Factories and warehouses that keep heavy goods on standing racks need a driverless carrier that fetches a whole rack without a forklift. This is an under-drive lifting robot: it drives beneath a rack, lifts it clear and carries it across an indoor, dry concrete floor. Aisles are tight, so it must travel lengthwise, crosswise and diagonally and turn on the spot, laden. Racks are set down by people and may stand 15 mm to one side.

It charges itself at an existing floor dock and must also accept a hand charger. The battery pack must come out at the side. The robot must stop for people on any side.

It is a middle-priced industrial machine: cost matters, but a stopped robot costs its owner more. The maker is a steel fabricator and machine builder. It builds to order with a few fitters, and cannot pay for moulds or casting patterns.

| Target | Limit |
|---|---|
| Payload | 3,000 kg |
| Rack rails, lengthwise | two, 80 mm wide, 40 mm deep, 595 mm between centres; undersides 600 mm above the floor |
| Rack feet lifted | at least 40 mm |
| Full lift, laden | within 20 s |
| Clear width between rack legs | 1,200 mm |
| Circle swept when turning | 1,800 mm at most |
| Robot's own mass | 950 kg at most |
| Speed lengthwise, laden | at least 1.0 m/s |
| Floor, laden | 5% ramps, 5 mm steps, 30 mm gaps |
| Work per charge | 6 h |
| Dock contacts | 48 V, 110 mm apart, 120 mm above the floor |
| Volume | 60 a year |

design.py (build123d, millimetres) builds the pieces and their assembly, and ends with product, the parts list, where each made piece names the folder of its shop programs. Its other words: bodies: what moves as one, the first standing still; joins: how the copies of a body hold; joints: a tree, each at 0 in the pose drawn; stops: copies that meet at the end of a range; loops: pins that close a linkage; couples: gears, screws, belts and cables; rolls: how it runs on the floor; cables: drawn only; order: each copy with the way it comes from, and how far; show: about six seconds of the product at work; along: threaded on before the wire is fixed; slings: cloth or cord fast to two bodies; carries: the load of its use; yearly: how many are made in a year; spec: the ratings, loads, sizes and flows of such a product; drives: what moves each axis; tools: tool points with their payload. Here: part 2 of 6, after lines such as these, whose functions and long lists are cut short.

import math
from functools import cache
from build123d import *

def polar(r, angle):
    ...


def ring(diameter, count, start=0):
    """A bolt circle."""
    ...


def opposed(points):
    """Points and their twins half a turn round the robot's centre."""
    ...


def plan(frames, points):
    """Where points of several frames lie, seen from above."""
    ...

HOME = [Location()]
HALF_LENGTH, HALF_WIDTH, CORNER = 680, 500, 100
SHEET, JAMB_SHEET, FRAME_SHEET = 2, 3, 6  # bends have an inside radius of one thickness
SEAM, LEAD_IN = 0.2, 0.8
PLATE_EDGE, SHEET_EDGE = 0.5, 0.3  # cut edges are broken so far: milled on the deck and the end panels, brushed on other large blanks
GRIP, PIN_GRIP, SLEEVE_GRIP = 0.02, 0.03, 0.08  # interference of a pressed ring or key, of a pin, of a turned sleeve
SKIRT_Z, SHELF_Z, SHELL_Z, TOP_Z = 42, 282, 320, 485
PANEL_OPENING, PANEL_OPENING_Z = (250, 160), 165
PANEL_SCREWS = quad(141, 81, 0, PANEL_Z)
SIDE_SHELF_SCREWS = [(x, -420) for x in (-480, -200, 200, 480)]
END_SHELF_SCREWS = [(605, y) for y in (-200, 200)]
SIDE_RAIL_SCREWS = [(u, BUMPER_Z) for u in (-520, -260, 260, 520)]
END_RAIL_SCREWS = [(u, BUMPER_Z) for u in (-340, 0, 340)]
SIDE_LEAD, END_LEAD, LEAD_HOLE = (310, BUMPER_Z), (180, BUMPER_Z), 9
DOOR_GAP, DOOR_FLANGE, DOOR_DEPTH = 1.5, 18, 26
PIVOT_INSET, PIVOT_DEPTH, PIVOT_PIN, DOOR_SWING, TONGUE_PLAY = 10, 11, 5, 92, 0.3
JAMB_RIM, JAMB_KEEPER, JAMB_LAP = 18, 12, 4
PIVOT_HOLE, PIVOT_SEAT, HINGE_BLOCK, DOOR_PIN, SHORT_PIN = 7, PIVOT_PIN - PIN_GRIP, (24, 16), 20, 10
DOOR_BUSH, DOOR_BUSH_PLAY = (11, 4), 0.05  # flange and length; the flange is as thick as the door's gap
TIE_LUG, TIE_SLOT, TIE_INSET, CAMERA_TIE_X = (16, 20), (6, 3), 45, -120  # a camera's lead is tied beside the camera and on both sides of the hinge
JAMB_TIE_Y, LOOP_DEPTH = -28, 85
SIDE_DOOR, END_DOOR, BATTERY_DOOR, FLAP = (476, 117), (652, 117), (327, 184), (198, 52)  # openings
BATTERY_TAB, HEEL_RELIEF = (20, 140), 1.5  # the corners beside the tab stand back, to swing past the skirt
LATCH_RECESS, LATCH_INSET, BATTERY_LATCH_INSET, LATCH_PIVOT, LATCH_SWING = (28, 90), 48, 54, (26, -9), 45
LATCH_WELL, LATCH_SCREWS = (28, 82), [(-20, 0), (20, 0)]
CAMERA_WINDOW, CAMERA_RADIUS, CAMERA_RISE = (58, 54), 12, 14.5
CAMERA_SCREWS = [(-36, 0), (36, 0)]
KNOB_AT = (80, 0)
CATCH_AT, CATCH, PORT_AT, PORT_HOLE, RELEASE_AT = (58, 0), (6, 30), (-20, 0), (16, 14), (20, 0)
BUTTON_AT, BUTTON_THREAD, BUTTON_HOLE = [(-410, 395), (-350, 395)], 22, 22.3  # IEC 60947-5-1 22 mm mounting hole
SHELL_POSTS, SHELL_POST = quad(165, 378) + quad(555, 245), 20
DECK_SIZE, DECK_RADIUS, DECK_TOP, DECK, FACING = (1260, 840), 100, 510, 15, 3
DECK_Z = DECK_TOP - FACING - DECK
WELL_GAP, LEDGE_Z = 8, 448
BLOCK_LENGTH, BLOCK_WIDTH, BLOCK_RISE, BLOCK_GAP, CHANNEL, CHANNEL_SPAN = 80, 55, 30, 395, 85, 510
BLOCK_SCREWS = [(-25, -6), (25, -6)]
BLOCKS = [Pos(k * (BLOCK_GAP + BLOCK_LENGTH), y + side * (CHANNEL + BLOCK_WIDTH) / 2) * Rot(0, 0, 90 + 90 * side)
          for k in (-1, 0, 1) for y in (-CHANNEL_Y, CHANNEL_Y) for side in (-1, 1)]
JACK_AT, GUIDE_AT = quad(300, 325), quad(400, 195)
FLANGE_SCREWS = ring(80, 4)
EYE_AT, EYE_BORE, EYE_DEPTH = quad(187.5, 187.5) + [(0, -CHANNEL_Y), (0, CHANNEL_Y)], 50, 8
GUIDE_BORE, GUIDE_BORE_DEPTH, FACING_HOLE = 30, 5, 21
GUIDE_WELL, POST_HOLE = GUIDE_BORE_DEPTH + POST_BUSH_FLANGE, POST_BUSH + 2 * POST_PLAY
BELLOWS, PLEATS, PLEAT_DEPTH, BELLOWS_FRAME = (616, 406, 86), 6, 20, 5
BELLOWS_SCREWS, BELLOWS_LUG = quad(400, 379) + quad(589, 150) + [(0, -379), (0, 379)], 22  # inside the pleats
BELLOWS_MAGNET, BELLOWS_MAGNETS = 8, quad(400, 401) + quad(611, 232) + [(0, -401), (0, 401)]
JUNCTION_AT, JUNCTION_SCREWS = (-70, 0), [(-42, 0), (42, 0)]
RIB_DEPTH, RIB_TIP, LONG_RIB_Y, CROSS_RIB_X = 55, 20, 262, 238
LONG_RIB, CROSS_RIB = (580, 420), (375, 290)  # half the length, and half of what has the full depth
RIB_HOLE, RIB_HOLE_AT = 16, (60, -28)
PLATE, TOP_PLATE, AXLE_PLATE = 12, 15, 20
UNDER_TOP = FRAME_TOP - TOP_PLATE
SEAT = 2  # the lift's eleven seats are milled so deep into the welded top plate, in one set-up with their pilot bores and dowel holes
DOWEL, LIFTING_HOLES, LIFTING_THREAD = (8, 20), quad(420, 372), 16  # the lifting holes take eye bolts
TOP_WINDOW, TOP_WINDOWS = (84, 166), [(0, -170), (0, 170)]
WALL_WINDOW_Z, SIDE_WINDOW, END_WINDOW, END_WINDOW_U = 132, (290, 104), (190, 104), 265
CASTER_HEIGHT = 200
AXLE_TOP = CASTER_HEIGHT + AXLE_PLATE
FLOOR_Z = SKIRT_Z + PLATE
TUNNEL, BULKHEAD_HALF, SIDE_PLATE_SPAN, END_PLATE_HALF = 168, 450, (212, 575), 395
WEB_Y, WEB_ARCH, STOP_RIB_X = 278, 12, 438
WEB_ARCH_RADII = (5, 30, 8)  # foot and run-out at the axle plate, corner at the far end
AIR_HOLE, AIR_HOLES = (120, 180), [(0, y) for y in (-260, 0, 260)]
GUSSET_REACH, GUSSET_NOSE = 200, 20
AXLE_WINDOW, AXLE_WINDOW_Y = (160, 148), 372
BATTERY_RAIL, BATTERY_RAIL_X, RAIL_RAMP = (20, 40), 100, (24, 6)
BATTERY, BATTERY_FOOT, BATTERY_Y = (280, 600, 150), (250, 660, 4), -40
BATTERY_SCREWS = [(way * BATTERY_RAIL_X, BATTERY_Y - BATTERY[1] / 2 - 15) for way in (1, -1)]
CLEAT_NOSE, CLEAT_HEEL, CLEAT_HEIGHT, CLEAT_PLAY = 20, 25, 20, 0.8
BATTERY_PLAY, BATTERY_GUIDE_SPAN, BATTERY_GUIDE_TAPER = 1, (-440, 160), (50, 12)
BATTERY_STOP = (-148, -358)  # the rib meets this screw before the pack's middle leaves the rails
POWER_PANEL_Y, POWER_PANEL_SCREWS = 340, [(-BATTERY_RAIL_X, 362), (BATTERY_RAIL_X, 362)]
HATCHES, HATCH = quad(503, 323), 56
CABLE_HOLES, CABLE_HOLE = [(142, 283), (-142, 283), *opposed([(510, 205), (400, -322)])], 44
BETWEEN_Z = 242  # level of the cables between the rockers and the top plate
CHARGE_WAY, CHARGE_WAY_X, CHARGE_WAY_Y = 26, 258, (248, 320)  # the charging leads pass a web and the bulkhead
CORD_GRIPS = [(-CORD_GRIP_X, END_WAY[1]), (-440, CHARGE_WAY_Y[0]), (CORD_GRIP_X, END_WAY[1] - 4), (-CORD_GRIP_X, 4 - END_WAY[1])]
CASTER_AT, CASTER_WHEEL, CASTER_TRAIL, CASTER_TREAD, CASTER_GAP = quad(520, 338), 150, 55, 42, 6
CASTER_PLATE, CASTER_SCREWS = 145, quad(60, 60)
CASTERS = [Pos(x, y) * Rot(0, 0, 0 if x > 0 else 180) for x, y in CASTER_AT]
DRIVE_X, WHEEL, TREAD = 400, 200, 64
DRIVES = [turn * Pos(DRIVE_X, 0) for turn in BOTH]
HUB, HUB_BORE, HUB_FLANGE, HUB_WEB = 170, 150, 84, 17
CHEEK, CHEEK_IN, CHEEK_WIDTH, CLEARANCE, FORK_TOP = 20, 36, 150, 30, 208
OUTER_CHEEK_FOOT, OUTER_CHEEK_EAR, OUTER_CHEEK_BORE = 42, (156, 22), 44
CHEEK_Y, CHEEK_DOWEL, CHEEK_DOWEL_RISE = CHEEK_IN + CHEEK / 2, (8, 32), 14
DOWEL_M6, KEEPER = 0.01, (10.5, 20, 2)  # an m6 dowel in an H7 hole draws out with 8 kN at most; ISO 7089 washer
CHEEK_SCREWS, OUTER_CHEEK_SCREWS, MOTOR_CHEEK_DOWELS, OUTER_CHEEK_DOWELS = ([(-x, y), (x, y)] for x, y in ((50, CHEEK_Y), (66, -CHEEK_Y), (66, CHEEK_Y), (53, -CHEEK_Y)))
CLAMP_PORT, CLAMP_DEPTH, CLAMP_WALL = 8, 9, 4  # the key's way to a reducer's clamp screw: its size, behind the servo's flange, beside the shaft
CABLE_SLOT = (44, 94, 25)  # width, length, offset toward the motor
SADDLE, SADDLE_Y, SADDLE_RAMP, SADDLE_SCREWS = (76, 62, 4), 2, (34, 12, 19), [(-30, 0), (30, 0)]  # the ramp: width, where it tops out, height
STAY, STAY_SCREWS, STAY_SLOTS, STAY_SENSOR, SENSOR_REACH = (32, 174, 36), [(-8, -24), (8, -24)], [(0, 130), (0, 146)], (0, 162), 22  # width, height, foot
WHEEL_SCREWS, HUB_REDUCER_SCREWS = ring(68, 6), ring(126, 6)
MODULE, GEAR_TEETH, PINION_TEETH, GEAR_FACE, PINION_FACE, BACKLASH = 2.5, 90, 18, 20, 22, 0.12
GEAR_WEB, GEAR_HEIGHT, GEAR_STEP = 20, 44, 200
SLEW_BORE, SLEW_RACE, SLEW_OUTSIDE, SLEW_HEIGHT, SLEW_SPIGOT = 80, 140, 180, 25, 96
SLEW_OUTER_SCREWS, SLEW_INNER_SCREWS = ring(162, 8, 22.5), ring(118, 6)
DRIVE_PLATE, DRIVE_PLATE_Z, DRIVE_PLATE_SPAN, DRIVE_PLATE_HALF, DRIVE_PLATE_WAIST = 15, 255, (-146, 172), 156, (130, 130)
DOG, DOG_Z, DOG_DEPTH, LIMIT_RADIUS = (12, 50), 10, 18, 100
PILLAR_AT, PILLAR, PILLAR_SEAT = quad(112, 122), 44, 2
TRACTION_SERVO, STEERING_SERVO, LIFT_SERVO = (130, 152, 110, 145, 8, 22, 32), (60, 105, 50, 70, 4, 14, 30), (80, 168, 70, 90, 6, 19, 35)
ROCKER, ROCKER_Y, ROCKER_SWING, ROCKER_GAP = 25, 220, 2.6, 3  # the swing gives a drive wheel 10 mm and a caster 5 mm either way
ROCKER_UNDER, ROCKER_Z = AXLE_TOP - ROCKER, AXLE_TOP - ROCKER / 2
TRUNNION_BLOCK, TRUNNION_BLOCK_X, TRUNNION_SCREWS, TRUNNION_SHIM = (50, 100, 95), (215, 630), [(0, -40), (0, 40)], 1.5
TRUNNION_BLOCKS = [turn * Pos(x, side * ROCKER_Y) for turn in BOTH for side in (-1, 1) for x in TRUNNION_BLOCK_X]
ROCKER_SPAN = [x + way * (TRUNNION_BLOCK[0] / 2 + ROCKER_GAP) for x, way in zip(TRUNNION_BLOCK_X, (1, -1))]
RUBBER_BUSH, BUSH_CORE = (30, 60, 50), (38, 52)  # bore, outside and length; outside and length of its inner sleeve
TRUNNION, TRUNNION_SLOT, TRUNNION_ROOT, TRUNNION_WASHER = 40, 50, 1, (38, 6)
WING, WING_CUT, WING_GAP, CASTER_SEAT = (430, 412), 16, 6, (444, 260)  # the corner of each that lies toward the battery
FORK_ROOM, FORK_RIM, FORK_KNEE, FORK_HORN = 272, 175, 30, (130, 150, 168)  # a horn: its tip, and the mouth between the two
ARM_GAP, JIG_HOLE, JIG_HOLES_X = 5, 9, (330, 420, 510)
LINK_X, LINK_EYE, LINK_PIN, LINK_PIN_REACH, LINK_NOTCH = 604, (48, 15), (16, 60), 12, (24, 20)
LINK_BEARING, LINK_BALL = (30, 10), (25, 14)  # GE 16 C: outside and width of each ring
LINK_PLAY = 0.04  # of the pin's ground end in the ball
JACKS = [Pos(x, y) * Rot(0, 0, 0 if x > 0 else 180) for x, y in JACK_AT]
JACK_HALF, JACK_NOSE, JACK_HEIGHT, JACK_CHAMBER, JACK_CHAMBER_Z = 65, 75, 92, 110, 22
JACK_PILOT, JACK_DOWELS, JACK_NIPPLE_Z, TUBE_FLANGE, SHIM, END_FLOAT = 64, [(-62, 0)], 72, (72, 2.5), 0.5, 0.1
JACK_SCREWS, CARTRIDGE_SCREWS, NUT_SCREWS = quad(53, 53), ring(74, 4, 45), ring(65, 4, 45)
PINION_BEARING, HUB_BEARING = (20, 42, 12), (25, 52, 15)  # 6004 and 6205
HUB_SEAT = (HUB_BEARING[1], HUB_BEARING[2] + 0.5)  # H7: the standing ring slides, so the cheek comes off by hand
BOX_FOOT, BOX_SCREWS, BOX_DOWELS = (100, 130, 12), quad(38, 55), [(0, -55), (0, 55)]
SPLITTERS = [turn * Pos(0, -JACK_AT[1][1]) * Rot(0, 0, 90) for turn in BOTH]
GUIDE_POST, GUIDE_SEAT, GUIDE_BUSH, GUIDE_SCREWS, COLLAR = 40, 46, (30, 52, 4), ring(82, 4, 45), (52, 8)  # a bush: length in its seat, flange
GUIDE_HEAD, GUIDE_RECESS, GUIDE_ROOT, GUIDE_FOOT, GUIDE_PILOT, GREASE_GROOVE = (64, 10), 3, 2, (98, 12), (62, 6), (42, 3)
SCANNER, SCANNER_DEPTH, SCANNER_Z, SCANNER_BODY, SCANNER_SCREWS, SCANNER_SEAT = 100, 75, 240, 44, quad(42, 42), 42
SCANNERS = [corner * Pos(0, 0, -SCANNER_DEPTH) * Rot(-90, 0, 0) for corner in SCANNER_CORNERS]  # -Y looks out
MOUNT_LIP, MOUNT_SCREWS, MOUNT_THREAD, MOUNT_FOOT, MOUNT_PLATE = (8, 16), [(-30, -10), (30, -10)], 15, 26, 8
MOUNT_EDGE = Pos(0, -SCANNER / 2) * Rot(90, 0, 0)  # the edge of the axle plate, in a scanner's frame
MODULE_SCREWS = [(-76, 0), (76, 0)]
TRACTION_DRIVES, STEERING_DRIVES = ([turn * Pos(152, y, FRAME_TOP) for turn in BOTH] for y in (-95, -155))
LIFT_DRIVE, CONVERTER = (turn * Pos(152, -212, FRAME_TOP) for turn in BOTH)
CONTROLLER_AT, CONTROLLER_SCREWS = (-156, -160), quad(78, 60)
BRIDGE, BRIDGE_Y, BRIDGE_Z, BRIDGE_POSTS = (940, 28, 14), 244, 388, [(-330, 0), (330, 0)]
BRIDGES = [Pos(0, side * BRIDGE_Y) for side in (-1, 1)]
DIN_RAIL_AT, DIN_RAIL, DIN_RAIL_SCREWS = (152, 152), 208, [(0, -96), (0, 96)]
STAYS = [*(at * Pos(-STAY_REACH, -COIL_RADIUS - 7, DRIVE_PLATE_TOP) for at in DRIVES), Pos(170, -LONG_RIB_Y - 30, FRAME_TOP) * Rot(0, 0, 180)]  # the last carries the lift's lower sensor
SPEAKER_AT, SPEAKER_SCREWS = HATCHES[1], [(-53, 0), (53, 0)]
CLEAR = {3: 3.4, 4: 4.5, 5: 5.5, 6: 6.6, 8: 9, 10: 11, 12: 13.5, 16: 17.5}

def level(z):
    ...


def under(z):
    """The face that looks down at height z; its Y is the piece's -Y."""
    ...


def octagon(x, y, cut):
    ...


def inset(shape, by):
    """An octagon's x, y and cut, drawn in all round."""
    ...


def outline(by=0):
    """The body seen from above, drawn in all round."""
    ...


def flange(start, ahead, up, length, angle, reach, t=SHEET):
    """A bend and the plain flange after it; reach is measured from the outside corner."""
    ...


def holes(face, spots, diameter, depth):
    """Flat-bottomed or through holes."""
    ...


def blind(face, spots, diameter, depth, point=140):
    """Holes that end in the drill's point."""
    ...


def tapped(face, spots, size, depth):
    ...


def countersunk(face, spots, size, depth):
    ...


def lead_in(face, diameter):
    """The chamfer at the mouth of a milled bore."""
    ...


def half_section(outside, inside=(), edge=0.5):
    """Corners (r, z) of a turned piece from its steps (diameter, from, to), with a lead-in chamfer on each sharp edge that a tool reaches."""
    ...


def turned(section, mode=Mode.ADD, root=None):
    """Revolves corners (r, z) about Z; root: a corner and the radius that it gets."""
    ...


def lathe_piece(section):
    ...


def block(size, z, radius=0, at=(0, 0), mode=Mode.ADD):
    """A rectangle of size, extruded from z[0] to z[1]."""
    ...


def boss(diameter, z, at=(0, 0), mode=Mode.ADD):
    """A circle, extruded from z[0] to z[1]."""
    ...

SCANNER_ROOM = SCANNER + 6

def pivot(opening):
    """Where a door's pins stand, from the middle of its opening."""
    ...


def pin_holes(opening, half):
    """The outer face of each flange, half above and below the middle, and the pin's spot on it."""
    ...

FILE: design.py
def door(opening, latch_inset=0, camera=False, tab=None):
    """A pan that turns in two bushes at its left; the deep flange at its right shuts against the jamb."""
    x, y = opening[0] / 2 - DOOR_GAP, opening[1] / 2 - DOOR_GAP
    bx, by = x - 2 * SHEET, y - 2 * SHEET
    with BuildPart() as part:
        with BuildSketch():
            Rectangle(2 * bx, 2 * by)
            if tab:
                with Locations((-bx, 0)):
                    Rectangle(2 * SHEET - HEEL_RELIEF, 2 * by, align=(Align.MAX, Align.CENTER))
                    Rectangle(2 * SHEET + tab[0], tab[1] - 2 * DOOR_GAP, align=(Align.MAX, Align.CENTER))
            if latch_inset:
                with Locations((opening[0] / 2 - latch_inset, 0)):
                    Rectangle(*LATCH_RECESS, mode=Mode.SUBTRACT)
            else:
                with Locations(KNOB_AT):
                    Circle(CLEAR[4] / 2, mode=Mode.SUBTRACT)
            if camera:
                with Locations((0, CAMERA_RISE)):
                    RectangleRounded(*CAMERA_WINDOW, CAMERA_RADIUS, mode=Mode.SUBTRACT)
        extrude(amount=-SHEET)
        for way in (1, -1):
            flange((0, way * by, 0), (0, way, 0), (0, 0, 1), 2 * bx - 1, 90, DOOR_FLANGE)
        flange((bx, 0, 0), (1, 0, 0), (0, 0, 1), 2 * by - 1, 90, DOOR_DEPTH)
        if not tab:
            flange((-bx, 0, 0), (-1, 0, 0), (0, 0, 1), 2 * by - 1, 90, DOOR_FLANGE)
        for face, at in pin_holes(opening, y):
            holes(face, [at], PIVOT_HOLE, SHEET)
    return part.part


def make_side_door():
    return door(SIDE_DOOR, LATCH_INSET, camera=True)


def make_end_door():
    return door(END_DOOR, LATCH_INSET, camera=True)


def make_battery_door():
    return door(BATTERY_DOOR, BATTERY_LATCH_INSET, tab=BATTERY_TAB)


def make_flap():
    return door(FLAP)


def jamb_half(opening):
    """Half the outside height of a jamb. Inside it is as high as the opening, so the door keeps its whole gap above and below."""
    return opening[1] / 2 + JAMB_SHEET


def jamb(opening, left, right, window_left=None, tie=False):
    """A channel behind the opening: its flanges carry the pins, its web is the stop and the latch's keeper"""
    y, back = jamb_half(opening), -DOOR_DEPTH - JAMB_SHEET
    x0, x1 = -opening[0] / 2 - left, opening[0] / 2 + right
    with BuildPart() as part:
        block((x1 - x0, 2 * y - 4 * JAMB_SHEET), (back, -DOOR_DEPTH), at=((x0 + x1) / 2, 0))
        for way in (1, -1):
            flange(((x0 + x1) / 2, way * (y - 2 * JAMB_SHEET), back), (0, way, 0), (0, 0, -1), x1 - x0, 90, -back - SHEET, JAMB_SHEET)
        if window_left is None:
            block(PORT_HOLE, (back, -DOOR_DEPTH), at=PORT_AT, mode=Mode.SUBTRACT)
            holes(level(-DOOR_DEPTH), [RELEASE_AT], BUTTON_HOLE, JAMB_SHEET)
            holes(level(-DOOR_DEPTH), [CATCH_AT], CATCH[0] + SEAM, JAMB_SHEET)
        else:
            w0, w1 = window_left - opening[0] / 2, opening[0] / 2 - JAMB_KEEPER
            block((w1 - w0, 2 * (y - JAMB_RIM)), (back, -DOOR_DEPTH), 3, ((w0 + w1) / 2, 0), Mode.SUBTRACT)
        if tie:  # a tongue in the window, for the camera's lead
            x, foot = pivot(opening) + TIE_INSET, JAMB_RIM - y - 3
            block((TIE_LUG[0], JAMB_TIE_Y + 2 - foot), (back, -DOOR_DEPTH), 2, (x, (JAMB_TIE_Y + 2 + foot) / 2))
            block(TIE_SLOT, (back, -DOOR_DEPTH), 1, (x, JAMB_TIE_Y - 5), Mode.SUBTRACT)
        for face, at in pin_holes(opening, y):
            holes(face, [at], PIVOT_SEAT, JAMB_SHEET)
    return part.part


def make_hinge_block():
    """Welded to the jamb of a long door, to keep the pin upright"""
    with BuildPart() as part:
        block(HINGE_BLOCK, (0, FRAME_SHEET), 2)
        holes(level(FRAME_SHEET), [(0, 0)], PIVOT_SEAT, FRAME_SHEET)
    return part.part


def door_bush():
    """Bought: its flange lies under z = 0. The lower one's flange carries the door on the jamb; the upper one's lies inside the door."""
    flange_diameter, length = DOOR_BUSH
    return round_piece([(flange_diameter, -DOOR_GAP, 0), (PIVOT_HOLE + 2 * GRIP, 0, length - DOOR_GAP)], [(PIVOT_PIN + DOOR_BUSH_PLAY, -DOOR_GAP, length - DOOR_GAP)], 0.3)


def make_tie_lug():
    """Welded on edge behind a door; the camera's lead is tied down on it"""
    width, depth = TIE_LUG
    with BuildPart() as part:
        with BuildSketch() as sketch:
            Rectangle(width, depth, align=(Align.CENTER, Align.MIN))
            fillet(sketch.vertices().group_by(Axis.Y)[-1], 3)
            with Locations((0, depth / 2)):
                RectangleRounded(*TIE_SLOT, 1, mode=Mode.SUBTRACT)
        extrude(amount=SHEET)
    return part.part


def make_side_jamb():
    return jamb(SIDE_DOOR, JAMB_LAP, JAMB_LAP, JAMB_KEEPER, tie=True)


def make_end_jamb():
    return jamb(END_DOOR, JAMB_LAP, JAMB_LAP, JAMB_KEEPER, tie=True)


def make_battery_jamb():
    return jamb(BATTERY_DOOR, 2 * BATTERY_TAB[0], JAMB_LAP, -BATTERY_TAB[0] - 6)


def make_flap_jamb():
    return jamb(FLAP, JAMB_LAP, JAMB_LAP)


RECESS = SHEET + FRAME_SHEET


def door_frame(size, opening, radius, screws):
    """Welded behind a door: the wall of a recess."""
    with BuildPart() as part:
        block(size, (-RECESS, -SHEET), 4)
        block(opening, (-RECESS, -SHEET), radius, mode=Mode.SUBTRACT)
        holes(level(-SHEET), screws, 3, FRAME_SHEET)
    return part.part


def make_latch_frame():
    return door_frame((52, 98), LATCH_WELL, 0, LATCH_SCREWS)


def make_camera_frame():
    return door_frame((86, 66), CAMERA_WINDOW, CAMERA_RADIUS, CAMERA_SCREWS)


LEVER = (17, 69)


def latch_case():
    """Bought: flush lever latch."""
    with BuildPart() as part:
        block((48, 85), (-RECESS - 5, -RECESS), 3)
        block([v - 1 for v in LATCH_WELL], (-RECESS, 2 - RECESS), 1)
        with BuildSketch():
            with Locations((0, 0.5)):
                SlotOverall(LEVER[1] + 2.4, LEVER[0] + 0.8, rotation=90)
        extrude(amount=-DOOR_DEPTH, mode=Mode.SUBTRACT)
        holes(Plane.YZ.offset(12), [LATCH_PIVOT], 3.1, 24)
        holes(level(-RECESS), LATCH_SCREWS, CLEAR[3], 5)
    return part.part


def latch_lever(opening):
    """Bought: the latch's lever, whose tongue lies behind the jamb."""
    back, top = -DOOR_DEPTH - JAMB_SHEET - TONGUE_PLAY, jamb_half(opening) - JAMB_RIM + 8
    with BuildPart() as part:
        with BuildSketch(level(-5.5)):
            SlotOverall(LEVER[1], LEVER[0], rotation=90)
        extrude(amount=-6.5)
        block((LEVER[0], 0.8), (-6, -5.5), at=(0, -14), mode=Mode.SUBTRACT)
        with BuildSketch(Plane.YZ):
            with Locations(LATCH_PIVOT):
                Circle(1.5)
        extrude(amount=11.8, both=True)
        block((10, 6), (back, -12), at=(0, LATCH_PIVOT[0] - 3))
        block((10, top - LATCH_PIVOT[0] + 6), (back - 3, back), at=(0, (top + LATCH_PIVOT[0] - 6) / 2))
    return part.part


KNOB_SECTION, KNOB_THREAD = half_section([(8, 0, 9), (11, 9, 14)]), 7.5


def make_flap_knob():
    with BuildPart() as part:
        turned(KNOB_SECTION)
        tapped(under(0), [(0, 0)], 4, KNOB_THREAD)
    return part.part


# ---------------------------------------------------------------- deck

DECK_SCREWS = plan(JACKS, FLANGE_SCREWS)
DECK_TAPS = plan([Pos(JUNCTION_AT)], JUNCTION_SCREWS) + BELLOWS_SCREWS
EYE_THREAD = 18  # M18 x 1


def make_deck(edge=PLATE_EDGE):
    with BuildPart() as part:
        block(DECK_SIZE, (0, DECK), DECK_RADIUS)
        holes(level(DECK), EYE_AT, EYE_BORE, EYE_DEPTH)
        holes(level(DECK), GUIDE_AT, GUIDE_BORE, GUIDE_WELL)
        if edge:
            lower, *_, upper = part.edges().group_by(Axis.Z)
            chamfer(lower + upper, edge)
        countersunk(level(DECK), DECK_SCREWS, 8, DECK)
        holes(level(DECK), EYE_AT, EYE_THREAD, DECK)
        holes(level(DECK), GUIDE_AT, POST_HOLE, DECK)
        holes(level(DECK), plan(BLOCKS, BLOCK_SCREWS), CLEAR[8], DECK)
        holes(level(DECK), DECK_TAPS, 4, DECK)
    return part.part


def rib(size, crossing, slot_y):
    """Stands on edge under the deck, halved into the two ribs that cross it"""
    half, deep = size
    with BuildPart() as part:
        with BuildSketch():
            Polygon((-half, 0), (-half, -RIB_TIP), (-deep, -RIB_DEPTH), (deep, -RIB_DEPTH), (half, -RIB_TIP), (half, 0), align=None)
            with Locations((-crossing, slot_y), (crossing, slot_y)):
                Rectangle(PLATE + 2 * SEAM, RIB_DEPTH + SEAM, mode=Mode.SUBTRACT)
        extrude(amount=PLATE / 2, both=True)
    return part.part


def make_long_rib():
    """A rack sensor's lead passes its hole."""
    with BuildPart() as part:
        add(rib(LONG_RIB, CROSS_RIB_X, 0))
        holes(level(PLATE / 2), [RIB_HOLE_AT], RIB_HOLE, PLATE)
    return part.part


def make_cross_rib():
    return rib(CROSS_RIB, LONG_RIB_Y, -RIB_DEPTH)


def make_deck_facing():
    with BuildPart() as part:
        block([v - 2 for v in DECK_SIZE], (0, FACING), DECK_RADIUS - 1)
        block((BLOCK_LENGTH + 1, BLOCK_WIDTH + 1), (0, FACING), at=plan(BLOCKS, [(0, 0)]), mode=Mode.SUBTRACT)
        for spots, diameter in ((EYE_AT, EYE_BORE + 1), (GUIDE_AT, GUIDE_BORE + 1), (DECK_SCREWS, FACING_HOLE)):
            holes(level(FACING), spots, diameter, FACING)
    return part.part


BLOCK_THREAD = 17


def block_section():
    """The slope leads a rack's rail down toward +Y."""
    half, top = BLOCK_WIDTH / 2, BLOCK_RISE + FACING
    with BuildSketch() as sketch:
        Polygon((-half, 0), (half, 0), (half, 12), (16 - half, top), (-half, top), align=None)
        for corner, radius in (((-half, top), 9), ((16 - half, top), 16), ((half, 12), 12)):
            fillet(sketch.vertices().sort_by_distance(corner)[0], radius)
    return sketch.sketch


def make_block():
    section = Plane.YZ * block_section()
    with BuildPart() as part:
        extrude(section, BLOCK_LENGTH / 2, both=True)
        tapped(under(0), [(x, -y) for x, y in BLOCK_SCREWS], 8, BLOCK_THREAD)
    return part.part


def bellows():
    """Bought: pleated fabric, as folded."""
    step = (DECK_Z - LEDGE_Z - 2 * BELLOWS_FRAME) / (2 * PLEATS)
    with BuildPart() as part:
        for more, mode in ((0, Mode.ADD), (5, Mode.SUBTRACT)):
            for k in range(2 * PLEATS + 1):
                with BuildSketch(level(BELLOWS_FRAME + k * step)):
                    Polygon(*octagon(*inset(BELLOWS, more - 8 + (PLEAT_DEPTH if k % 2 == 0 else 0))), align=None)
            loft(ruled=True, mode=mode)
    return part.part


def bellows_frame(upper):
    """Bought: a frame is bonded to each end of the bellows. The upper one is screwed to the deck by lugs that point inward;
    the lower one has magnets, and a grip at each end to lift it for service."""
    rim = inset(BELLOWS, -9)
    with BuildPart() as part:
        with BuildSketch():
            Polygon(*octagon(*rim), align=None)
            Polygon(*octagon(*inset(BELLOWS, PLEAT_DEPTH - 2)), align=None, mode=Mode.SUBTRACT)
        extrude(amount=BELLOWS_FRAME)
        if upper:
            block((BELLOWS_LUG, BELLOWS_LUG), (0, BELLOWS_FRAME), 2, BELLOWS_SCREWS)
            countersunk(under(0), BELLOWS_SCREWS, 4, BELLOWS_FRAME)
        else:
            holes(under(0), BELLOWS_MAGNETS, BELLOWS_MAGNET + 0.1, BELLOWS_FRAME)
            for width, z in ((2, (0, 30)), (8, (30, 33))):
                block((width, 60), z, at=opposed([(rim[0] + width / 2, 0)]))
    return part.part


# ---------------------------------------------------------------- welded frame

INNER_X, INNER_Y = HALF_LENGTH - SHEET - PLATE, HALF_WIDTH - SHEET - PLATE
MODULE_PLACES = [*TRACTION_DRIVES, *STEERING_DRIVES, LIFT_DRIVE, CONVERTER]
ELECTRIC_SCREWS = (plan(MODULE_PLACES, MODULE_SCREWS) + plan([Pos(SPEAKER_AT)], SPEAKER_SCREWS)
                   + plan([Pos(DIN_RAIL_AT)], DIN_RAIL_SCREWS) + plan([Pos(CONTROLLER_AT)], CONTROLLER_SCREWS) + plan(STAYS[2:], STAY_SCREWS))
TOP_TAPS = {8: plan(JACKS, JACK_SCREWS) + plan(HOME + SPLITTERS, BOX_SCREWS) + plan([Pos(p) for p in GUIDE_AT], GUIDE_SCREWS) + plan(BRIDGES, BRIDGE_POSTS) + SHELL_POSTS,
            5: opposed(SIDE_SHELF_SCREWS + END_SHELF_SCREWS) + ELECTRIC_SCREWS + CORD_GRIPS, 10: plan(TRUNNION_BLOCKS, TRUNNION_SCREWS), LIFTING_THREAD: LIFTING_HOLES}
TOP_DOWELS, TRUNNION_DOWELS = plan(JACKS, JACK_DOWELS) + plan(HOME + SPLITTERS, BOX_DOWELS), plan(TRUNNION_BLOCKS, [(0, 0)])
DRIVER_HOLE, DRIVER_HOLES = 16, [*BATTERY_SCREWS, *POWER_PANEL_SCREWS, BATTERY_STOP]  # a driver's way to the battery
SEAT_RIM, SEAT_RADIUS = 8, 6
SEATS = [((JACK_HALF + JACK_NOSE + SEAT_RIM, 2 * JACK_HALF + SEAT_RIM), plan(JACKS, [((JACK_HALF - JACK_NOSE) / 2, 0)])),
         ((BOX_FOOT[0] + SEAT_RIM, BOX_FOOT[1] + SEAT_RIM), [(0, 0)]), ((BOX_FOOT[1] + SEAT_RIM, BOX_FOOT[0] + SEAT_RIM), plan(SPLITTERS, [(0, 0)]))]
GUIDE_SPOT_FACE, TOP_BORES = GUIDE_FOOT[0] + 4, {JACK_PILOT: JACK_AT, GUIDE_PILOT[0]: GUIDE_AT}
MOUNT_FACE = Plane(Pos(0, 0, AXLE_PLATE) * SCANNERS[0] * MOUNT_EDGE)
SIDE_TAPS = [p for p in SIDE_RAIL_SCREWS if SIDE_PLATE_SPAN[0] < p[0] < SIDE_PLATE_SPAN[1]]


def drive_outline(gap=0):
    """The drive plate, drawn out by gap; its waist passes the lift's guides."""
    (low, high), (waist, half) = DRIVE_PLATE_SPAN, DRIVE_PLATE_WAIST
    with BuildSketch() as sketch:
        with Locations(((low + high) / 2, 0)):
            RectangleRounded(high - low + 2 * gap, 2 * (DRIVE_PLATE_HALF + gap), 30 + gap)
        with Locations(*opposed([(0, half + 50)])):
            RectangleRounded(waist - 2 * gap, 100 - 2 * gap, 20 - gap, mode=Mode.SUBTRACT)
    return sketch.sketch

def make_top_plate():
    window = drive_outline(6)
    with BuildPart() as part:
        with BuildSketch():
            Polygon(*outline(3 * SHEET), align=None)
            with Locations(*plan(SCANNERS, [(0, -SCANNER / 4)])):
                RectangleRounded(SCANNER_ROOM, SCANNER_ROOM + SCANNER / 2, 5, rotation=45, mode=Mode.SUBTRACT)
            with Locations(*DRIVES):
                add(window, mode=Mode.SUBTRACT)
            with Locations(*TOP_WINDOWS):
                RectangleRounded(*TOP_WINDOW, 20, mode=Mode.SUBTRACT)
        extrude(amount=TOP_PLATE)
        top = level(TOP_PLATE)
        for size, spots in SEATS:
            block(size, (TOP_PLATE - SEAT, TOP_PLATE), SEAT_RADIUS, spots, Mode.SUBTRACT)
        holes(top, GUIDE_AT, GUIDE_SPOT_FACE, SEAT)
        holes(top, TOP_DOWELS + TRUNNION_DOWELS, DOWEL[0] - PIN_GRIP, TOP_PLATE)
        holes(top, HATCHES, HATCH, TOP_PLATE)
        holes(top, CABLE_HOLES, CABLE_HOLE, TOP_PLATE)
        holes(top, DRIVER_HOLES, DRIVER_HOLE, TOP_PLATE)
        for size, spots in (*TOP_BORES.items(), *TOP_TAPS.items()):
            holes(top, spots, size, TOP_PLATE)
    return part.part


def wing(gap=0):
    """Corners of a rocker's wing, drawn out by gap, from the spine's edge round to the far end."""
    x, y, far = WING[0] - gap, WING[1] + gap, ROCKER_SPAN[1]
    return [(x, ROCKER_Y + TRUNNION_BLOCK[1] / 2), (x, y), (far - WING_CUT, y), (far + gap, WING[1] - WING_CUT)]


def make_axle_plate():
    """One in each corner, two of them turned over: the frame's lower flange, round the window in which a caster's rocker swings."""
    with BuildPart() as part:
        with BuildSketch():
            Polygon((TUNNEL + PLATE, -INNER_Y), *octagon(INNER_X, INNER_Y, CORNER - 18)[:2], (INNER_X, -WEB_Y), (TUNNEL + PLATE, -WEB_Y), align=None)
            Polygon(*[(x, -y) for x, y in wing(WING_GAP)], (ROCKER_SPAN[1] + WING_GAP, -ROCKER_Y), align=None, mode=Mode.SUBTRACT)
            with Locations((SIDE_LEAD[0], -AXLE_WINDOW_Y)):
                RectangleRounded(*AXLE_WINDOW, 25, mode=Mode.SUBTRACT)
            with Locations((TUNNEL + PLATE, -HALF_WIDTH)):
                RectangleRounded(2 * (SIDE_PLATE_SPAN[0] - TUNNEL - PLATE), 2 * (HALF_WIDTH - BULKHEAD_HALF), 8, mode=Mode.SUBTRACT)
            with Locations(plan(SCANNERS[:1], [(0, -SCANNER)])):
                RectangleRounded(SCANNER + 12, SCANNER, 5, rotation=45, mode=Mode.SUBTRACT)
        extrude(amount=AXLE_PLATE)
        tapped(MOUNT_FACE, MOUNT_SCREWS, 5, MOUNT_THREAD)
    return part.part


def make_base_plate():
    with BuildPart() as part:
        block((2 * (TUNNEL + PLATE), 2 * (HALF_WIDTH - SHEET - 1)), (0, PLATE), 6)
        block(AIR_HOLE, (0, PLATE), 25, AIR_HOLES, Mode.SUBTRACT)  # air for the battery
    return part.part


def make_bulkhead():
    with BuildPart() as part:
        block((2 * BULKHEAD_HALF, UNDER_TOP - FLOOR_Z), (0, PLATE), at=(0, (UNDER_TOP + FLOOR_Z) / 2))
        holes(level(PLATE), [(-CHARGE_WAY_Y[1], BETWEEN_Z)], CHARGE_WAY, PLATE)
    return part.part


def make_side_plate():
    left, right = SIDE_PLATE_SPAN
    with BuildPart() as part:
        block((right - left, UNDER_TOP - SKIRT_Z), (-PLATE, 0), at=((left + right) / 2, (UNDER_TOP + SKIRT_Z) / 2))
        block(SIDE_WINDOW, (-PLATE, 0), 25, ((left + right) / 2, WALL_WINDOW_Z), Mode.SUBTRACT)
        holes(level(0), SIDE_TAPS, 5, PLATE)
        holes(level(0), [SIDE_LEAD], LEAD_HOLE, PLATE)
    return part.part


def make_end_plate():
    with BuildPart() as part:
        block((2 * END_PLATE_HALF, UNDER_TOP - SKIRT_Z), (-PLATE, 0), at=(0, (UNDER_TOP + SKIRT_Z) / 2))
        block(PANEL_OPENING, (-PLATE, 0), 6, (0, PANEL_OPENING_Z), Mode.SUBTRACT)
        block(END_WINDOW, (-PLATE, 0), 25, [(way * END_WINDOW_U, WALL_WINDOW_Z) for way in (1, -1)], Mode.SUBTRACT)
        holes(level(0), END_RAIL_SCREWS + PANEL_SCREWS, 5, PLATE)
        holes(level(0), [END_LEAD], LEAD_HOLE, PLATE)
    return part.part


def make_web():
    """Runs from the bulkhead to the end plate, and arches over a rocker's wing. The arch runs out gently from the axle plate, where the web bends most."""
    near, left, right = TUNNEL + PLATE, WING[0] - WING_GAP, ROCKER_SPAN[1] + WING_GAP
    foot_radius, run_out_radius, corner_radius = WEB_ARCH_RADII
    run_out_angle = math.degrees(math.acos((run_out_radius - WEB_ARCH) / (run_out_radius - foot_radius)))
    with BuildPart() as part:
        with BuildSketch():
            with Locations((near, AXLE_TOP)):
                Rectangle(INNER_X - near, UNDER_TOP - AXLE_TOP, align=Align.MIN)
            with BuildLine():
                foot = CenterArc((left + foot_radius, AXLE_TOP), foot_radius, 180, run_out_angle - 90)
                run_out = JernArc(foot @ 1, foot % 1, run_out_radius, -run_out_angle)
                crown = Line(run_out @ 1, (right - corner_radius, AXLE_TOP + WEB_ARCH))
                corner = JernArc(crown @ 1, crown % 1, corner_radius, -90)
                Polyline(corner @ 1, (right, AXLE_TOP), foot @ 0)
            make_face(mode=Mode.SUBTRACT)
            with Locations((CHARGE_WAY_X, BETWEEN_Z)):
                Circle(CHARGE_WAY / 2, mode=Mode.SUBTRACT)
        extrude(amount=PLATE / 2, both=True)
    return part.part


def swung(y, z):
    """Height of a point that lies y beside a rocker's pivot and z above it, at the end of the swing."""
    cos, sin = polar(1, ROCKER_SWING)
    return ROCKER_Z + z / cos + y * sin / cos


def make_stop_rib():
    """Between web and side plate; the wing meets its sloping edge when the drive wheel hangs."""
    near, far = WEB_Y + PLATE, WING[1] + WING_GAP
    with BuildPart() as part:
        with BuildSketch():
            Polygon(*[(y, swung(y - ROCKER_Y, ROCKER / 2)) for y in (near, far)], (far, AXLE_TOP), (INNER_Y, AXLE_TOP), (INNER_Y, UNDER_TOP), (near, UNDER_TOP), align=None)
        extrude(amount=PLATE / 2, both=True)
    return part.part


def make_gusset():
    """Leads the base plate's pull up into the axle plate, under a web."""
    with BuildPart() as part:
        with BuildSketch():
            Polygon((0, FLOOR_Z), (GUSSET_NOSE, FLOOR_Z), (GUSSET_REACH, CASTER_HEIGHT - GUSSET_NOSE), (GUSSET_REACH, CASTER_HEIGHT), (0, CASTER_HEIGHT), align=None)
        extrude(amount=PLATE / 2, both=True)
    return part.part


def make_battery_cleat():
    """The far end of the battery's foot slides under its nose."""
    gap = BATTERY_FOOT[2] + CLEAT_PLAY
    with BuildPart() as part:
        with BuildSketch():
            Polygon((0, 0), (CLEAT_HEEL, 0), (CLEAT_HEEL, CLEAT_HEIGHT), (-CLEAT_NOSE, CLEAT_HEIGHT), (-CLEAT_NOSE, 2 * gap), (-CLEAT_NOSE / 2, gap), (0, gap), align=None)
        extrude(amount=PLATE / 2, both=True)
    return part.part


RAIL_TAPS, RAIL_TAP_DEPTH = [(0, y) for x, y in BATTERY_SCREWS + POWER_PANEL_SCREWS if x > 0], 16


def make_battery_rail():
    """The ramp at its near end picks the pack up from the door's sill."""
    (width, height), (run, drop), end = BATTERY_RAIL, RAIL_RAMP, BULKHEAD_HALF
    with BuildPart() as part:
        with BuildSketch(Plane.YZ):
            Polygon((-end, -height), (end, -height), (end, 0), (run - end, 0), (-end, -drop), align=None)
        extrude(amount=width / 2, both=True)
        tapped(level(0), RAIL_TAPS, 8, RAIL_TAP_DEPTH)
    return part.part


GUIDE_TAP = (-BATTERY_STOP[0], BATTERY_STOP[1])


def make_battery_guide():
    """Welded along a bulkhead; its taper leads the pack to the middle."""
    (near, far), (run, flare), edge = BATTERY_GUIDE_SPAN, BATTERY_GUIDE_TAPER, BATTERY[0] / 2 + BATTERY_PLAY
    with BuildPart() as part:
        with BuildSketch():
            Polygon((edge + flare, near), (TUNNEL, near), (TUNNEL, far), (edge, far), (edge, near + run), align=None)
        extrude(amount=FRAME_SHEET / 2, both=True)
        holes(level(FRAME_SHEET / 2), [GUIDE_TAP], 6, FRAME_SHEET)
    return part.part


# ---------------------------------------------------------------- rockers

CASTER_TAPS = {side: plan([at], CASTER_SCREWS) for side, at in zip((-1, 1), CASTERS)}
JIG_HOLES = {side: [(x, side * ROCKER_Y) for x in JIG_HOLES_X] for side in (-1, 1)}
PILLAR_TAPS, CASTER_STEP, CASTER_STEP_RADIUS = plan(DRIVES[:1], PILLAR_AT), CASTER_HEIGHT - ROCKER_UNDER, 11
ARM_EDGE, ARM_ROOT = LINK_X + LINK_EYE[0] / 2, ROCKER_Y - TRUNNION_BLOCK[1] / 2
LINK_FACE = Plane((LINK_X, -LINK_PIN_REACH, ROCKER / 2), (1, 0, 0), (0, 1, 0))
LINK_PIN_DEPTH = LINK_PIN[1] - 2 * LINK_PIN_REACH


def caster_seat(side):
    """Size and middle of the step under a wing; it runs out at the wing's two free edges."""
    (x, y), far, edge = CASTER_SEAT, ROCKER_SPAN[1] + 12, WING[1] + 12
    return (far - x, edge - y), ((x + far) / 2, side * (y + edge) / 2)


def rocker(side, arm):
    """A spine between two trunnions, with a wing outboard over the caster. arm: the corners inboard, on from the outer trunnion block."""
    (near, far), shoulder = ROCKER_SPAN, ARM_ROOT - 2 * ROCKER_GAP
    corners = [(near, ROCKER_Y + TRUNNION_BLOCK[1] / 2), *wing(), (far, shoulder), (ARM_EDGE, shoulder + far - ARM_EDGE)]
    with BuildSketch() as sketch:
        Polygon(*[*((x, side * y) for x, y in corners), *arm][::-side], align=None)
        for corner in (corners[1], corners[-2]):
            fillet(sketch.vertices().sort_by_distance((corner[0], side * corner[1]))[0], 6)
        with Locations((near, side * ROCKER_Y), (far, side * ROCKER_Y)):
            Rectangle(2 * TRUNNION_SLOT, TRUNNION, mode=Mode.SUBTRACT)
    extrude(sketch.sketch, ROCKER)
    size, middle = caster_seat(side)
    block(size, (0, CASTER_STEP), CASTER_STEP_RADIUS, middle, Mode.SUBTRACT)
    holes(level(ROCKER), CASTER_TAPS[side], 10, ROCKER)
    holes(level(ROCKER), JIG_HOLES[side], JIG_HOLE, ROCKER)


def make_drive_rocker():
    """Its two horns pass round the steering gear and carry the drive plate on four pillars."""
    tip, reach, mouth = FORK_HORN
    horns = [(FORK_RIM, -LINK_PIN_REACH), (FORK_RIM, FORK_KNEE), (tip, reach), (-tip, reach), (-FORK_RIM, FORK_KNEE), (-FORK_RIM, -reach + 10)]
    with BuildPart() as part:
        rocker(-1, [(ARM_EDGE, -LINK_PIN_REACH), *((DRIVE_X + x, y) for x, y in horns), (ROCKER_SPAN[0], 2 * ROCKER_GAP - ARM_ROOT)])
        holes(level(ROCKER), [(DRIVE_X, 0)], FORK_ROOM, ROCKER)
        block((mouth, 2 * reach), (0, ROCKER), at=(DRIVE_X, reach), mode=Mode.SUBTRACT)
        holes(level(ROCKER), PILLAR_TAPS, PILLAR, PILLAR_SEAT)
        holes(level(ROCKER), PILLAR_TAPS, 12, ROCKER)
        blind(LINK_FACE, [(0, 0)], LINK_PIN[0] - PIN_GRIP, LINK_PIN_DEPTH + 2, point=118)
    return part.part


def make_caster_rocker():
    """Its arm passes beside the drive rocker's outer horn, and ends in the link eye."""
    tip, reach, _ = FORK_HORN
    edge, end, lean = DRIVE_X + FORK_RIM + ARM_GAP, LINK_EYE[1] / 2, (FORK_RIM - tip) / (reach - FORK_KNEE)
    with BuildPart() as part:
        rocker(1, [(ARM_EDGE, end), (edge, end), (edge, FORK_KNEE), (edge - lean * (ARM_ROOT - FORK_KNEE), ARM_ROOT), (ROCKER_SPAN[0], ARM_ROOT)])
        block((LINK_NOTCH[0], 2 * LINK_NOTCH[1]), (0, ROCKER), 6, (LINK_X, 0), Mode.SUBTRACT)
    return part.part


LINK_SEAT, LINK_SHOULDER = (LINK_BEARING[0] - GRIP, (LINK_EYE[1] + LINK_BEARING[1]) / 2), 27


def make_link_eye():
    """Welded to the caster rocker's arm and then bored. Its top meets the top plate when the drive wheel is pushed up."""
    width, thickness = LINK_EYE
    with BuildPart() as part:
        with BuildSketch(level(-thickness / 2)) as sketch:
            with Locations((0, -width / 2)):
                Rectangle(width, width / 2 + UNDER_TOP - swung(ROCKER_Y + thickness / 2, 0), align=(Align.CENTER, Align.MIN))
            fillet(sketch.vertices().group_by(Axis.Y)[0], 8)
        extrude(amount=thickness)
        top = level(thickness / 2)
        holes(top, [(0, 0)], LINK_SHOULDER, thickness)
        holes(top, [(0, 0)], *LINK_SEAT)
        lead_in(top, LINK_SEAT[0])
    return part.part


LINK_JOURNAL = (LINK_PIN[0] - LINK_PLAY, 2 * LINK_PIN_REACH)
LINK_PIN_SECTION = half_section([(LINK_PIN[0], 0, LINK_PIN[1])], edge=LEAD_IN)


def make_link_pin():
    """Of 16 h6 hardened shaft, pressed into the drive rocker; its free end is ground to slide in the GE 16 C, and greased."""
    diameter, length = LINK_JOURNAL
    with BuildPart() as part:
        turned(LINK_PIN_SECTION)
        with BuildSketch():
            Circle(LINK_PIN[0])
            Circle(diameter / 2, mode=Mode.SUBTRACT)
        extrude(amount=length, mode=Mode.SUBTRACT)
    return part.part


def link_rings():
    """Bought: spherical plain bearing. The link pin slides half a millimetre in its ball."""
    (outside, width), (ball, length) = LINK_BEARING, LINK_BALL
    with BuildPart() as inner:
        boss(outside, (-length / 2, length / 2))
        Sphere(ball / 2, mode=Mode.INTERSECT)
        holes(level(length / 2), [(0, 0)], LINK_PIN[0], length)
    with BuildPart() as outer:
        turned(half_section([(outside, -width / 2, width / 2)], edge=0.3))
        Sphere(ball / 2 + 0.03, mode=Mode.SUBTRACT)
    return inner.part, outer.part


TRUNNION_PROUD, JOURNAL, JOURNAL_TAP = ROCKER_GAP - (BUSH_CORE[1] - RUBBER_BUSH[2]) / 2, (RUBBER_BUSH[0] - 0.05, BUSH_CORE[1] - 0.5), 23
TRUNNION_SECTION = half_section([(TRUNNION, -TRUNNION_SLOT - TRUNNION_PROUD, 0), (JOURNAL[0], 0, JOURNAL[1])], edge=LEAD_IN)


def make_trunnion():
    """Welded into a rocker's slot, in a jig; its shoulder is the origin."""
    with BuildPart() as part:
        turned(TRUNNION_SECTION, root=((JOURNAL[0] / 2, 0), TRUNNION_ROOT))
        tapped(level(JOURNAL[1]), [(0, 0)], 8, JOURNAL_TAP)
    return part.part


def make_trunnion_washer():
    """Clamps a rubber bush's inner sleeve against the trunnion's shoulder."""
    with BuildPart() as part:
        boss(TRUNNION_WASHER[0], (0, TRUNNION_WASHER[1]))
        countersunk(level(TRUNNION_WASHER[1]), [(0, 0)], 8, TRUNNION_WASHER[1])
    return part.part


def rubber_bush():
    """Bought: rubber bonded between two steel sleeves. The rocker turns by twisting it, and its give lets all six wheels stand on a warped floor."""
    bore, outside, length = RUBBER_BUSH
    core, half = BUSH_CORE[0], BUSH_CORE[1] / 2
    outer = [(core / 2, 2 - length / 2), (outside / 2 - 2, 2 - length / 2), (outside / 2 - 2, -length / 2), (outside / 2 - 0.5, -length / 2), (outside / 2, 0.5 - length / 2)]
    return round_piece([(core, -half, half)], [(bore, -half, half)], TRUNNION_ROOT), lathe_piece([*outer, *((r, -z) for r, z in outer[::-1])])


BUSH_SEAT, BUSH_DROP, BLOCK_DOWEL_DEPTH = RUBBER_BUSH[1] - 2 * GRIP, UNDER_TOP - TRUNNION_SHIM - ROCKER_Z, 12
BUSH_FACE = Plane((TRUNNION_BLOCK[0] / 2, 0, -BUSH_DROP), (0, 1, 0), (1, 0, 0))


def make_trunnion_block():
    """Stands under the top plate, on a dowel; the load presses it up against the plate."""
    length, _, height = TRUNNION_BLOCK
    with BuildPart() as part:
        block(TRUNNION_BLOCK, (-height, 0))
        holes(BUSH_FACE, [(0, 0)], BUSH_SEAT, length)
        lead_in(BUSH_FACE, BUSH_SEAT)
        holes(level(0), TRUNNION_SCREWS, CLEAR[10], height)
        blind(level(0), [(0, 0)], DOWEL[0], BLOCK_DOWEL_DEPTH)
    return part.part


def make_trunnion_shim():
    """Picked from sheets of 0.3 to 3, so that the eight bushes lie in one plane under the welded frame."""
    with BuildPart() as part:
        block(TRUNNION_BLOCK, (0, TRUNNION_SHIM), 3)
        holes(level(TRUNNION_SHIM), TRUNNION_SCREWS, CLEAR[10], TRUNNION_SHIM)
        holes(level(TRUNNION_SHIM), [(0, 0)], CLEAR[DOWEL[0]], TRUNNION_SHIM)
    return part.part


PILLAR_LENGTH = DRIVE_PLATE_Z - AXLE_TOP + 2 * PILLAR_SEAT
PILLAR_SECTION = half_section([(PILLAR - 0.1, 0, PILLAR_LENGTH)], [(CLEAR[12], 0, PILLAR_LENGTH)])


def make_pillar():
    """Stands in a seat of the drive rocker and one of the drive plate."""
    return lathe_piece(PILLAR_SECTION)


# ---------------------------------------------------------------- casters: bought


def caster_plate():
    with BuildPart() as part:
        block((CASTER_PLATE, CASTER_PLATE), (-10, 0), 10)
        holes(level(0), CASTER_SCREWS, CLEAR[10], 10)
        turned(half_section([(56, -37, -31), (40, -31, -20), (96, -20, -10)], edge=0))  # king pin between the two rows of balls
    return part.part


def caster_fork():
    half, axle_z = CASTER_GAP / 2 + CASTER_TREAD + 2, CASTER_WHEEL / 2 - CASTER_HEIGHT
    with BuildPart() as part:
        turned(half_section([(118, -44, -12)], [(56.2, -37.1, -30.9), (40.2, -30.9, -20.1), (96.2, -20.1, -12)], 0))
        for start in (half, -half - 8):
            with BuildSketch(Plane.XZ.offset(start)):
                Polygon((-34, -44), (CASTER_TRAIL - 20, axle_z - 12), (CASTER_TRAIL + 23, axle_z + 4), (34, -44), align=None)
                with Locations((CASTER_TRAIL, axle_z)):
                    Circle(24)
            extrude(amount=8)
        with BuildSketch(Plane.XZ):
            with Locations((CASTER_TRAIL, axle_z)):
                Circle(10)
        extrude(amount=half + 8, both=True)
    return part.part


def caster_wheel():
    half = CASTER_TREAD / 2
    with BuildPart() as part:
        turned(half_section([(CASTER_WHEEL, -half, half)], [(20.1, -half, half)], 3))
        for z in (-half, half - 6):
            turned(half_section([(116, z, z + 6)], [(56, z, z + 6)], 0), Mode.SUBTRACT)
    return part.part


# ---------------------------------------------------------------- servos: bought


def servo_screws(servo):
    return ring(servo[3], 4, 45)


def servo_plugs(servo):
    """Middle of the power plug and of the encoder plug, which stand on the +X side."""
    return [(servo[0] / 2 + 9, way * 11, servo[1] * 0.42) for way in (-1, 1)]


def servo_case(servo):
    """Flange, stator housing, brake housing, encoder cap and plugs. The flange lies on z = 0."""
    frame, length, pilot, _, screw, shaft, _ = servo
    with BuildPart() as part:
        block((frame, frame), (0, 10), frame / 14)
        holes(level(10), servo_screws(servo), CLEAR[screw], 10)
        with BuildSketch(level(10)):
            RegularPolygon(frame / 2 - 1.5, 8, major_radius=False, rotation=22.5)
        extrude(amount=0.6 * length - 10)
        boss(0.88 * frame, (0.6 * length, 0.84 * length))
        boss(0.62 * frame, (0.84 * length, length))
        boss(pilot - 0.1, (-3, 0))
        for x, y, z in servo_plugs(servo):
            block((22, 19), (z - 12, z + 12), 2, (x - 1, y))
        turned(half_section(rotor_steps(servo, 0.1), edge=0), Mode.SUBTRACT)
    return part.part


def rotor_steps(servo, gap=0):
    """Shaft, magnets, brake disc and encoder disc."""
    frame, length, _, _, _, shaft, reach = servo
    ends = [-reach, 0.12 * length - gap, 0.54 * length + gap, 0.68 * length - gap, 0.74 * length + gap, 0.89 * length - gap, 0.92 * length + gap]
    return [(d + 2 * gap, a, b) for d, a, b in zip((shaft, 0.52 * frame, shaft, 0.68 * frame, 0.5 * shaft, 0.42 * frame), ends, ends[1:])]


def round_piece(outside, inside=(), edge=0):
    """A plain bought piece of steps about Z."""
    with BuildPart() as part:
        turned(half_section(outside, inside, edge))
    return part.part


def servo_rotor(servo):
    return round_piece(rotor_steps(servo))


def clamp_screw(servo):
    """X and Z, in the servo's frame, of the screw across the hub's slit."""
    return -servo[5] / 2 - CLAMP_WALL, -CLAMP_DEPTH


def sun_shaft(servo):
    """A planetary reducer's input: clamping hub for the servo's shaft, and the sun. The servo's flange lies on z = 0."""
    shaft, reach = servo[5:]
    with BuildPart() as part:
        turned(half_section([(14, -reach - 24, -reach - 3), (shaft + 16, -reach - 3, -5)], [(shaft, -reach - 1, -5)], 0))
        block((shaft, 1.5), (-reach - 1, -5), at=(-shaft * 0.75, 0), mode=Mode.SUBTRACT)
        holes(Plane.XZ.offset(shaft), [clamp_screw(servo)], 3, shaft - 3)  # the clamp screw's socket
    return part.part


def bearing_rings(size, captive=False):
    """Inner and outer ring of a bearing (bore, outside, width)."""
    bore, outside, width = size
    race = bore + 0.32 * (outside - bore)
    if not captive:
        return round_piece([(race, 0, width)], [(bore, 0, width)], 0.3), round_piece([(outside, 0, width)], [(race + 0.4, 0, width)], 0.3)
    a, b, rollers = 0.25 * width, 0.75 * width, bore + 0.7 * (outside - bore)
    return (round_piece([(race, 0, a), (rollers, a, b), (race, b, width)], [(bore, 0, width)], 0.3),
            round_piece([(outside, 0, width)], [(race + 1, 0, a - 0.03), (rollers + 0.06, a - 0.03, b + 0.03), (race + 1, b + 0.03, width)], 0.3))


# ---------------------------------------------------------------- drive unit

HUB_SECTION = half_section([(HUB, -TREAD / 2, TREAD / 2), (32, TREAD / 2, CHEEK_IN), (HUB_BEARING[0] + 0.01, CHEEK_IN, CHEEK_IN + HUB_BEARING[2])],
                           [(HUB_BORE, -TREAD / 2, HUB_WEB - 3), (HUB_FLANGE, HUB_WEB - 3, HUB_WEB)], 0.8)
WHEEL_COUNTERBORE, CHEEK_COUNTERBORE, CHEEK_THREAD = (14, 8.5), (18, 10.5), 19


def make_wheel_hub():
    with BuildPart() as part:
        turned(HUB_SECTION)
        holes(level(TREAD / 2), WHEEL_SCREWS, *WHEEL_COUNTERBORE)
        holes(level(TREAD / 2), WHEEL_SCREWS, CLEAR[8], TREAD / 2)
    return part.part


def tyre():
    """Bought: the polyurethane tread."""
    return round_piece([(WHEEL, -TREAD / 2, TREAD / 2)], [(HUB + 0.1, -TREAD / 2, TREAD / 2)], 3)


def hub_reducer_case():
    with BuildPart() as part:
        turned(half_section([(TRACTION_SERVO[2] - 0.1, -CHEEK_IN - 5, -CHEEK_IN), (140, -CHEEK_IN, 10 - CHEEK_IN), (104, 10 - CHEEK_IN, 10)],
                            [(38.2, -CHEEK_IN - 5, -20.1), (88.2, -20.1, 4.1), (HUB_FLANGE + 0.2, 4.1, 10)], 0))
        holes(level(10 - CHEEK_IN), HUB_REDUCER_SCREWS, CLEAR[6], 10)
    return part.part


def hub_reducer_output():
    with BuildPart() as part:
        turned(half_section([(88, -20, 4), (HUB_FLANGE - 0.04, 4, HUB_WEB)], [(14.2, -20, 1)], 0.4))
        holes(level(HUB_WEB), WHEEL_SCREWS, 8, 16)
    return part.part


CHEEK_TOP = FORK_TOP - WHEEL / 2
CHEEK_TAPS, CHEEK_HOLES, MOTOR_CHEEK_PINS, OUTER_CHEEK_PINS = ([(x, CHEEK / 2) for x, _ in spots] for spots in (CHEEK_SCREWS, OUTER_CHEEK_SCREWS, MOTOR_CHEEK_DOWELS, OUTER_CHEEK_DOWELS))
CHEEK_PIN_HOLE, CHEEK_PIN_DEPTH = CHEEK_DOWEL[0] + 2 * DOWEL_M6, CHEEK_DOWEL[1] - CHEEK_DOWEL_RISE + 2
PORT_FACE, PORT_SPOT, PORT_LENGTH = Plane.YZ.offset(CHEEK_WIDTH / 2), (clamp_screw(TRACTION_SERVO)[0], CLAMP_DEPTH), 26
CHEEK_EDGE = Plane((0, CHEEK_TOP, 0), (-1, 0, 0), (0, 1, 0))


def make_motor_cheek():
    """The servo's adapter; a key reaches the reducer's clamp screw through the port in its edge."""
    low = CLEARANCE - WHEEL / 2
    with BuildPart() as part:
        with BuildSketch() as sketch:
            with Locations((0, low)):
                Rectangle(CHEEK_WIDTH, CHEEK_TOP - low, align=(Align.CENTER, Align.MIN))
            fillet(sketch.vertices().group_by(Axis.Y)[0], 30)
            with Locations((0, CHEEK_TOP)):
                RectangleRounded(CABLE_SLOT[0], 56, 10, mode=Mode.SUBTRACT)
        extrude(amount=CHEEK)
        holes(level(CHEEK), [(0, 0)], TRACTION_SERVO[2], CHEEK)
        holes(level(CHEEK), HUB_REDUCER_SCREWS, 6, CHEEK)
        holes(level(CHEEK), servo_screws(TRACTION_SERVO), 8, CHEEK)
        tapped(CHEEK_EDGE, CHEEK_TAPS, 10, CHEEK_THREAD)
        blind(CHEEK_EDGE, MOTOR_CHEEK_PINS, CHEEK_PIN_HOLE, CHEEK_PIN_DEPTH)
        holes(PORT_FACE, [PORT_SPOT], CLAMP_PORT, PORT_LENGTH)
    return part.part


def make_outer_cheek():
    """Its screws and dowels come out downward, so the wheel is changed from below with the fork in place. The screws' washers keep the dowels in."""
    foot, half, ear = OUTER_CHEEK_FOOT, OUTER_CHEEK_EAR[0] / 2, CHEEK_TOP - OUTER_CHEEK_EAR[1]
    with BuildPart() as part:
        with BuildSketch() as sketch:
            Polygon((-foot, -foot), (foot, -foot), (foot, ear), (half, ear), (half, CHEEK_TOP), (-half, CHEEK_TOP), (-half, ear), (-foot, ear), align=None)
            fillet(sketch.vertices().group_by(Axis.Y)[0], 35)
            fillet(sketch.vertices().sort_by_distance((0, ear))[:2], 4)
        extrude(amount=CHEEK)
        holes(level(CHEEK), [(0, 0)], OUTER_CHEEK_BORE, CHEEK)
        holes(under(0), [(0, 0)], *HUB_SEAT)
        lead_in(under(0), HUB_SEAT[0])
        holes(CHEEK_EDGE, CHEEK_HOLES, CLEAR[10], OUTER_CHEEK_EAR[1])
        holes(CHEEK_EDGE, OUTER_CHEEK_PINS, CHEEK_PIN_HOLE, OUTER_CHEEK_EAR[1])
    return part.part


SADDLE_TIE = (17, 6), (5, 2.5)  # place and size of the tunnel for a cable tie


def make_cable_saddle():
    """Shuts the gear's slot above the tyre; the traction cables are tied down on its ramp."""
    width, crest, height = SADDLE_RAMP
    with BuildPart() as part:
        block(SADDLE, (-SADDLE[2], 0), 4, (0, SADDLE_Y))
        with BuildSketch(Plane.YZ):
            Polygon((0, 0), (SADDLE_Y + SADDLE[1] / 2, 0), (crest, height), (0, height), align=None)
            with Locations(SADDLE_TIE[0]):
                Rectangle(*SADDLE_TIE[1], mode=Mode.SUBTRACT)
        extrude(amount=width / 2, both=True)
        holes(level(0), SADDLE_SCREWS, CLEAR[4], SADDLE[2])
    return part.part


GEAR_SECTION = half_section([(GEAR_STEP, 0, GEAR_HEIGHT - GEAR_FACE), (MODULE * (GEAR_TEETH + 2), GEAR_HEIGHT - GEAR_FACE, GEAR_HEIGHT)], [(SLEW_OUTSIDE + 0.15, GEAR_WEB, GEAR_HEIGHT)])
DOG_FACE = Plane((-GEAR_STEP / 2, 0, DOG_Z), z_dir=(-1, 0, 0))
GEAR_TAPS = {8: SLEW_OUTER_SCREWS, 10: OUTER_CHEEK_SCREWS, 4: SADDLE_SCREWS}
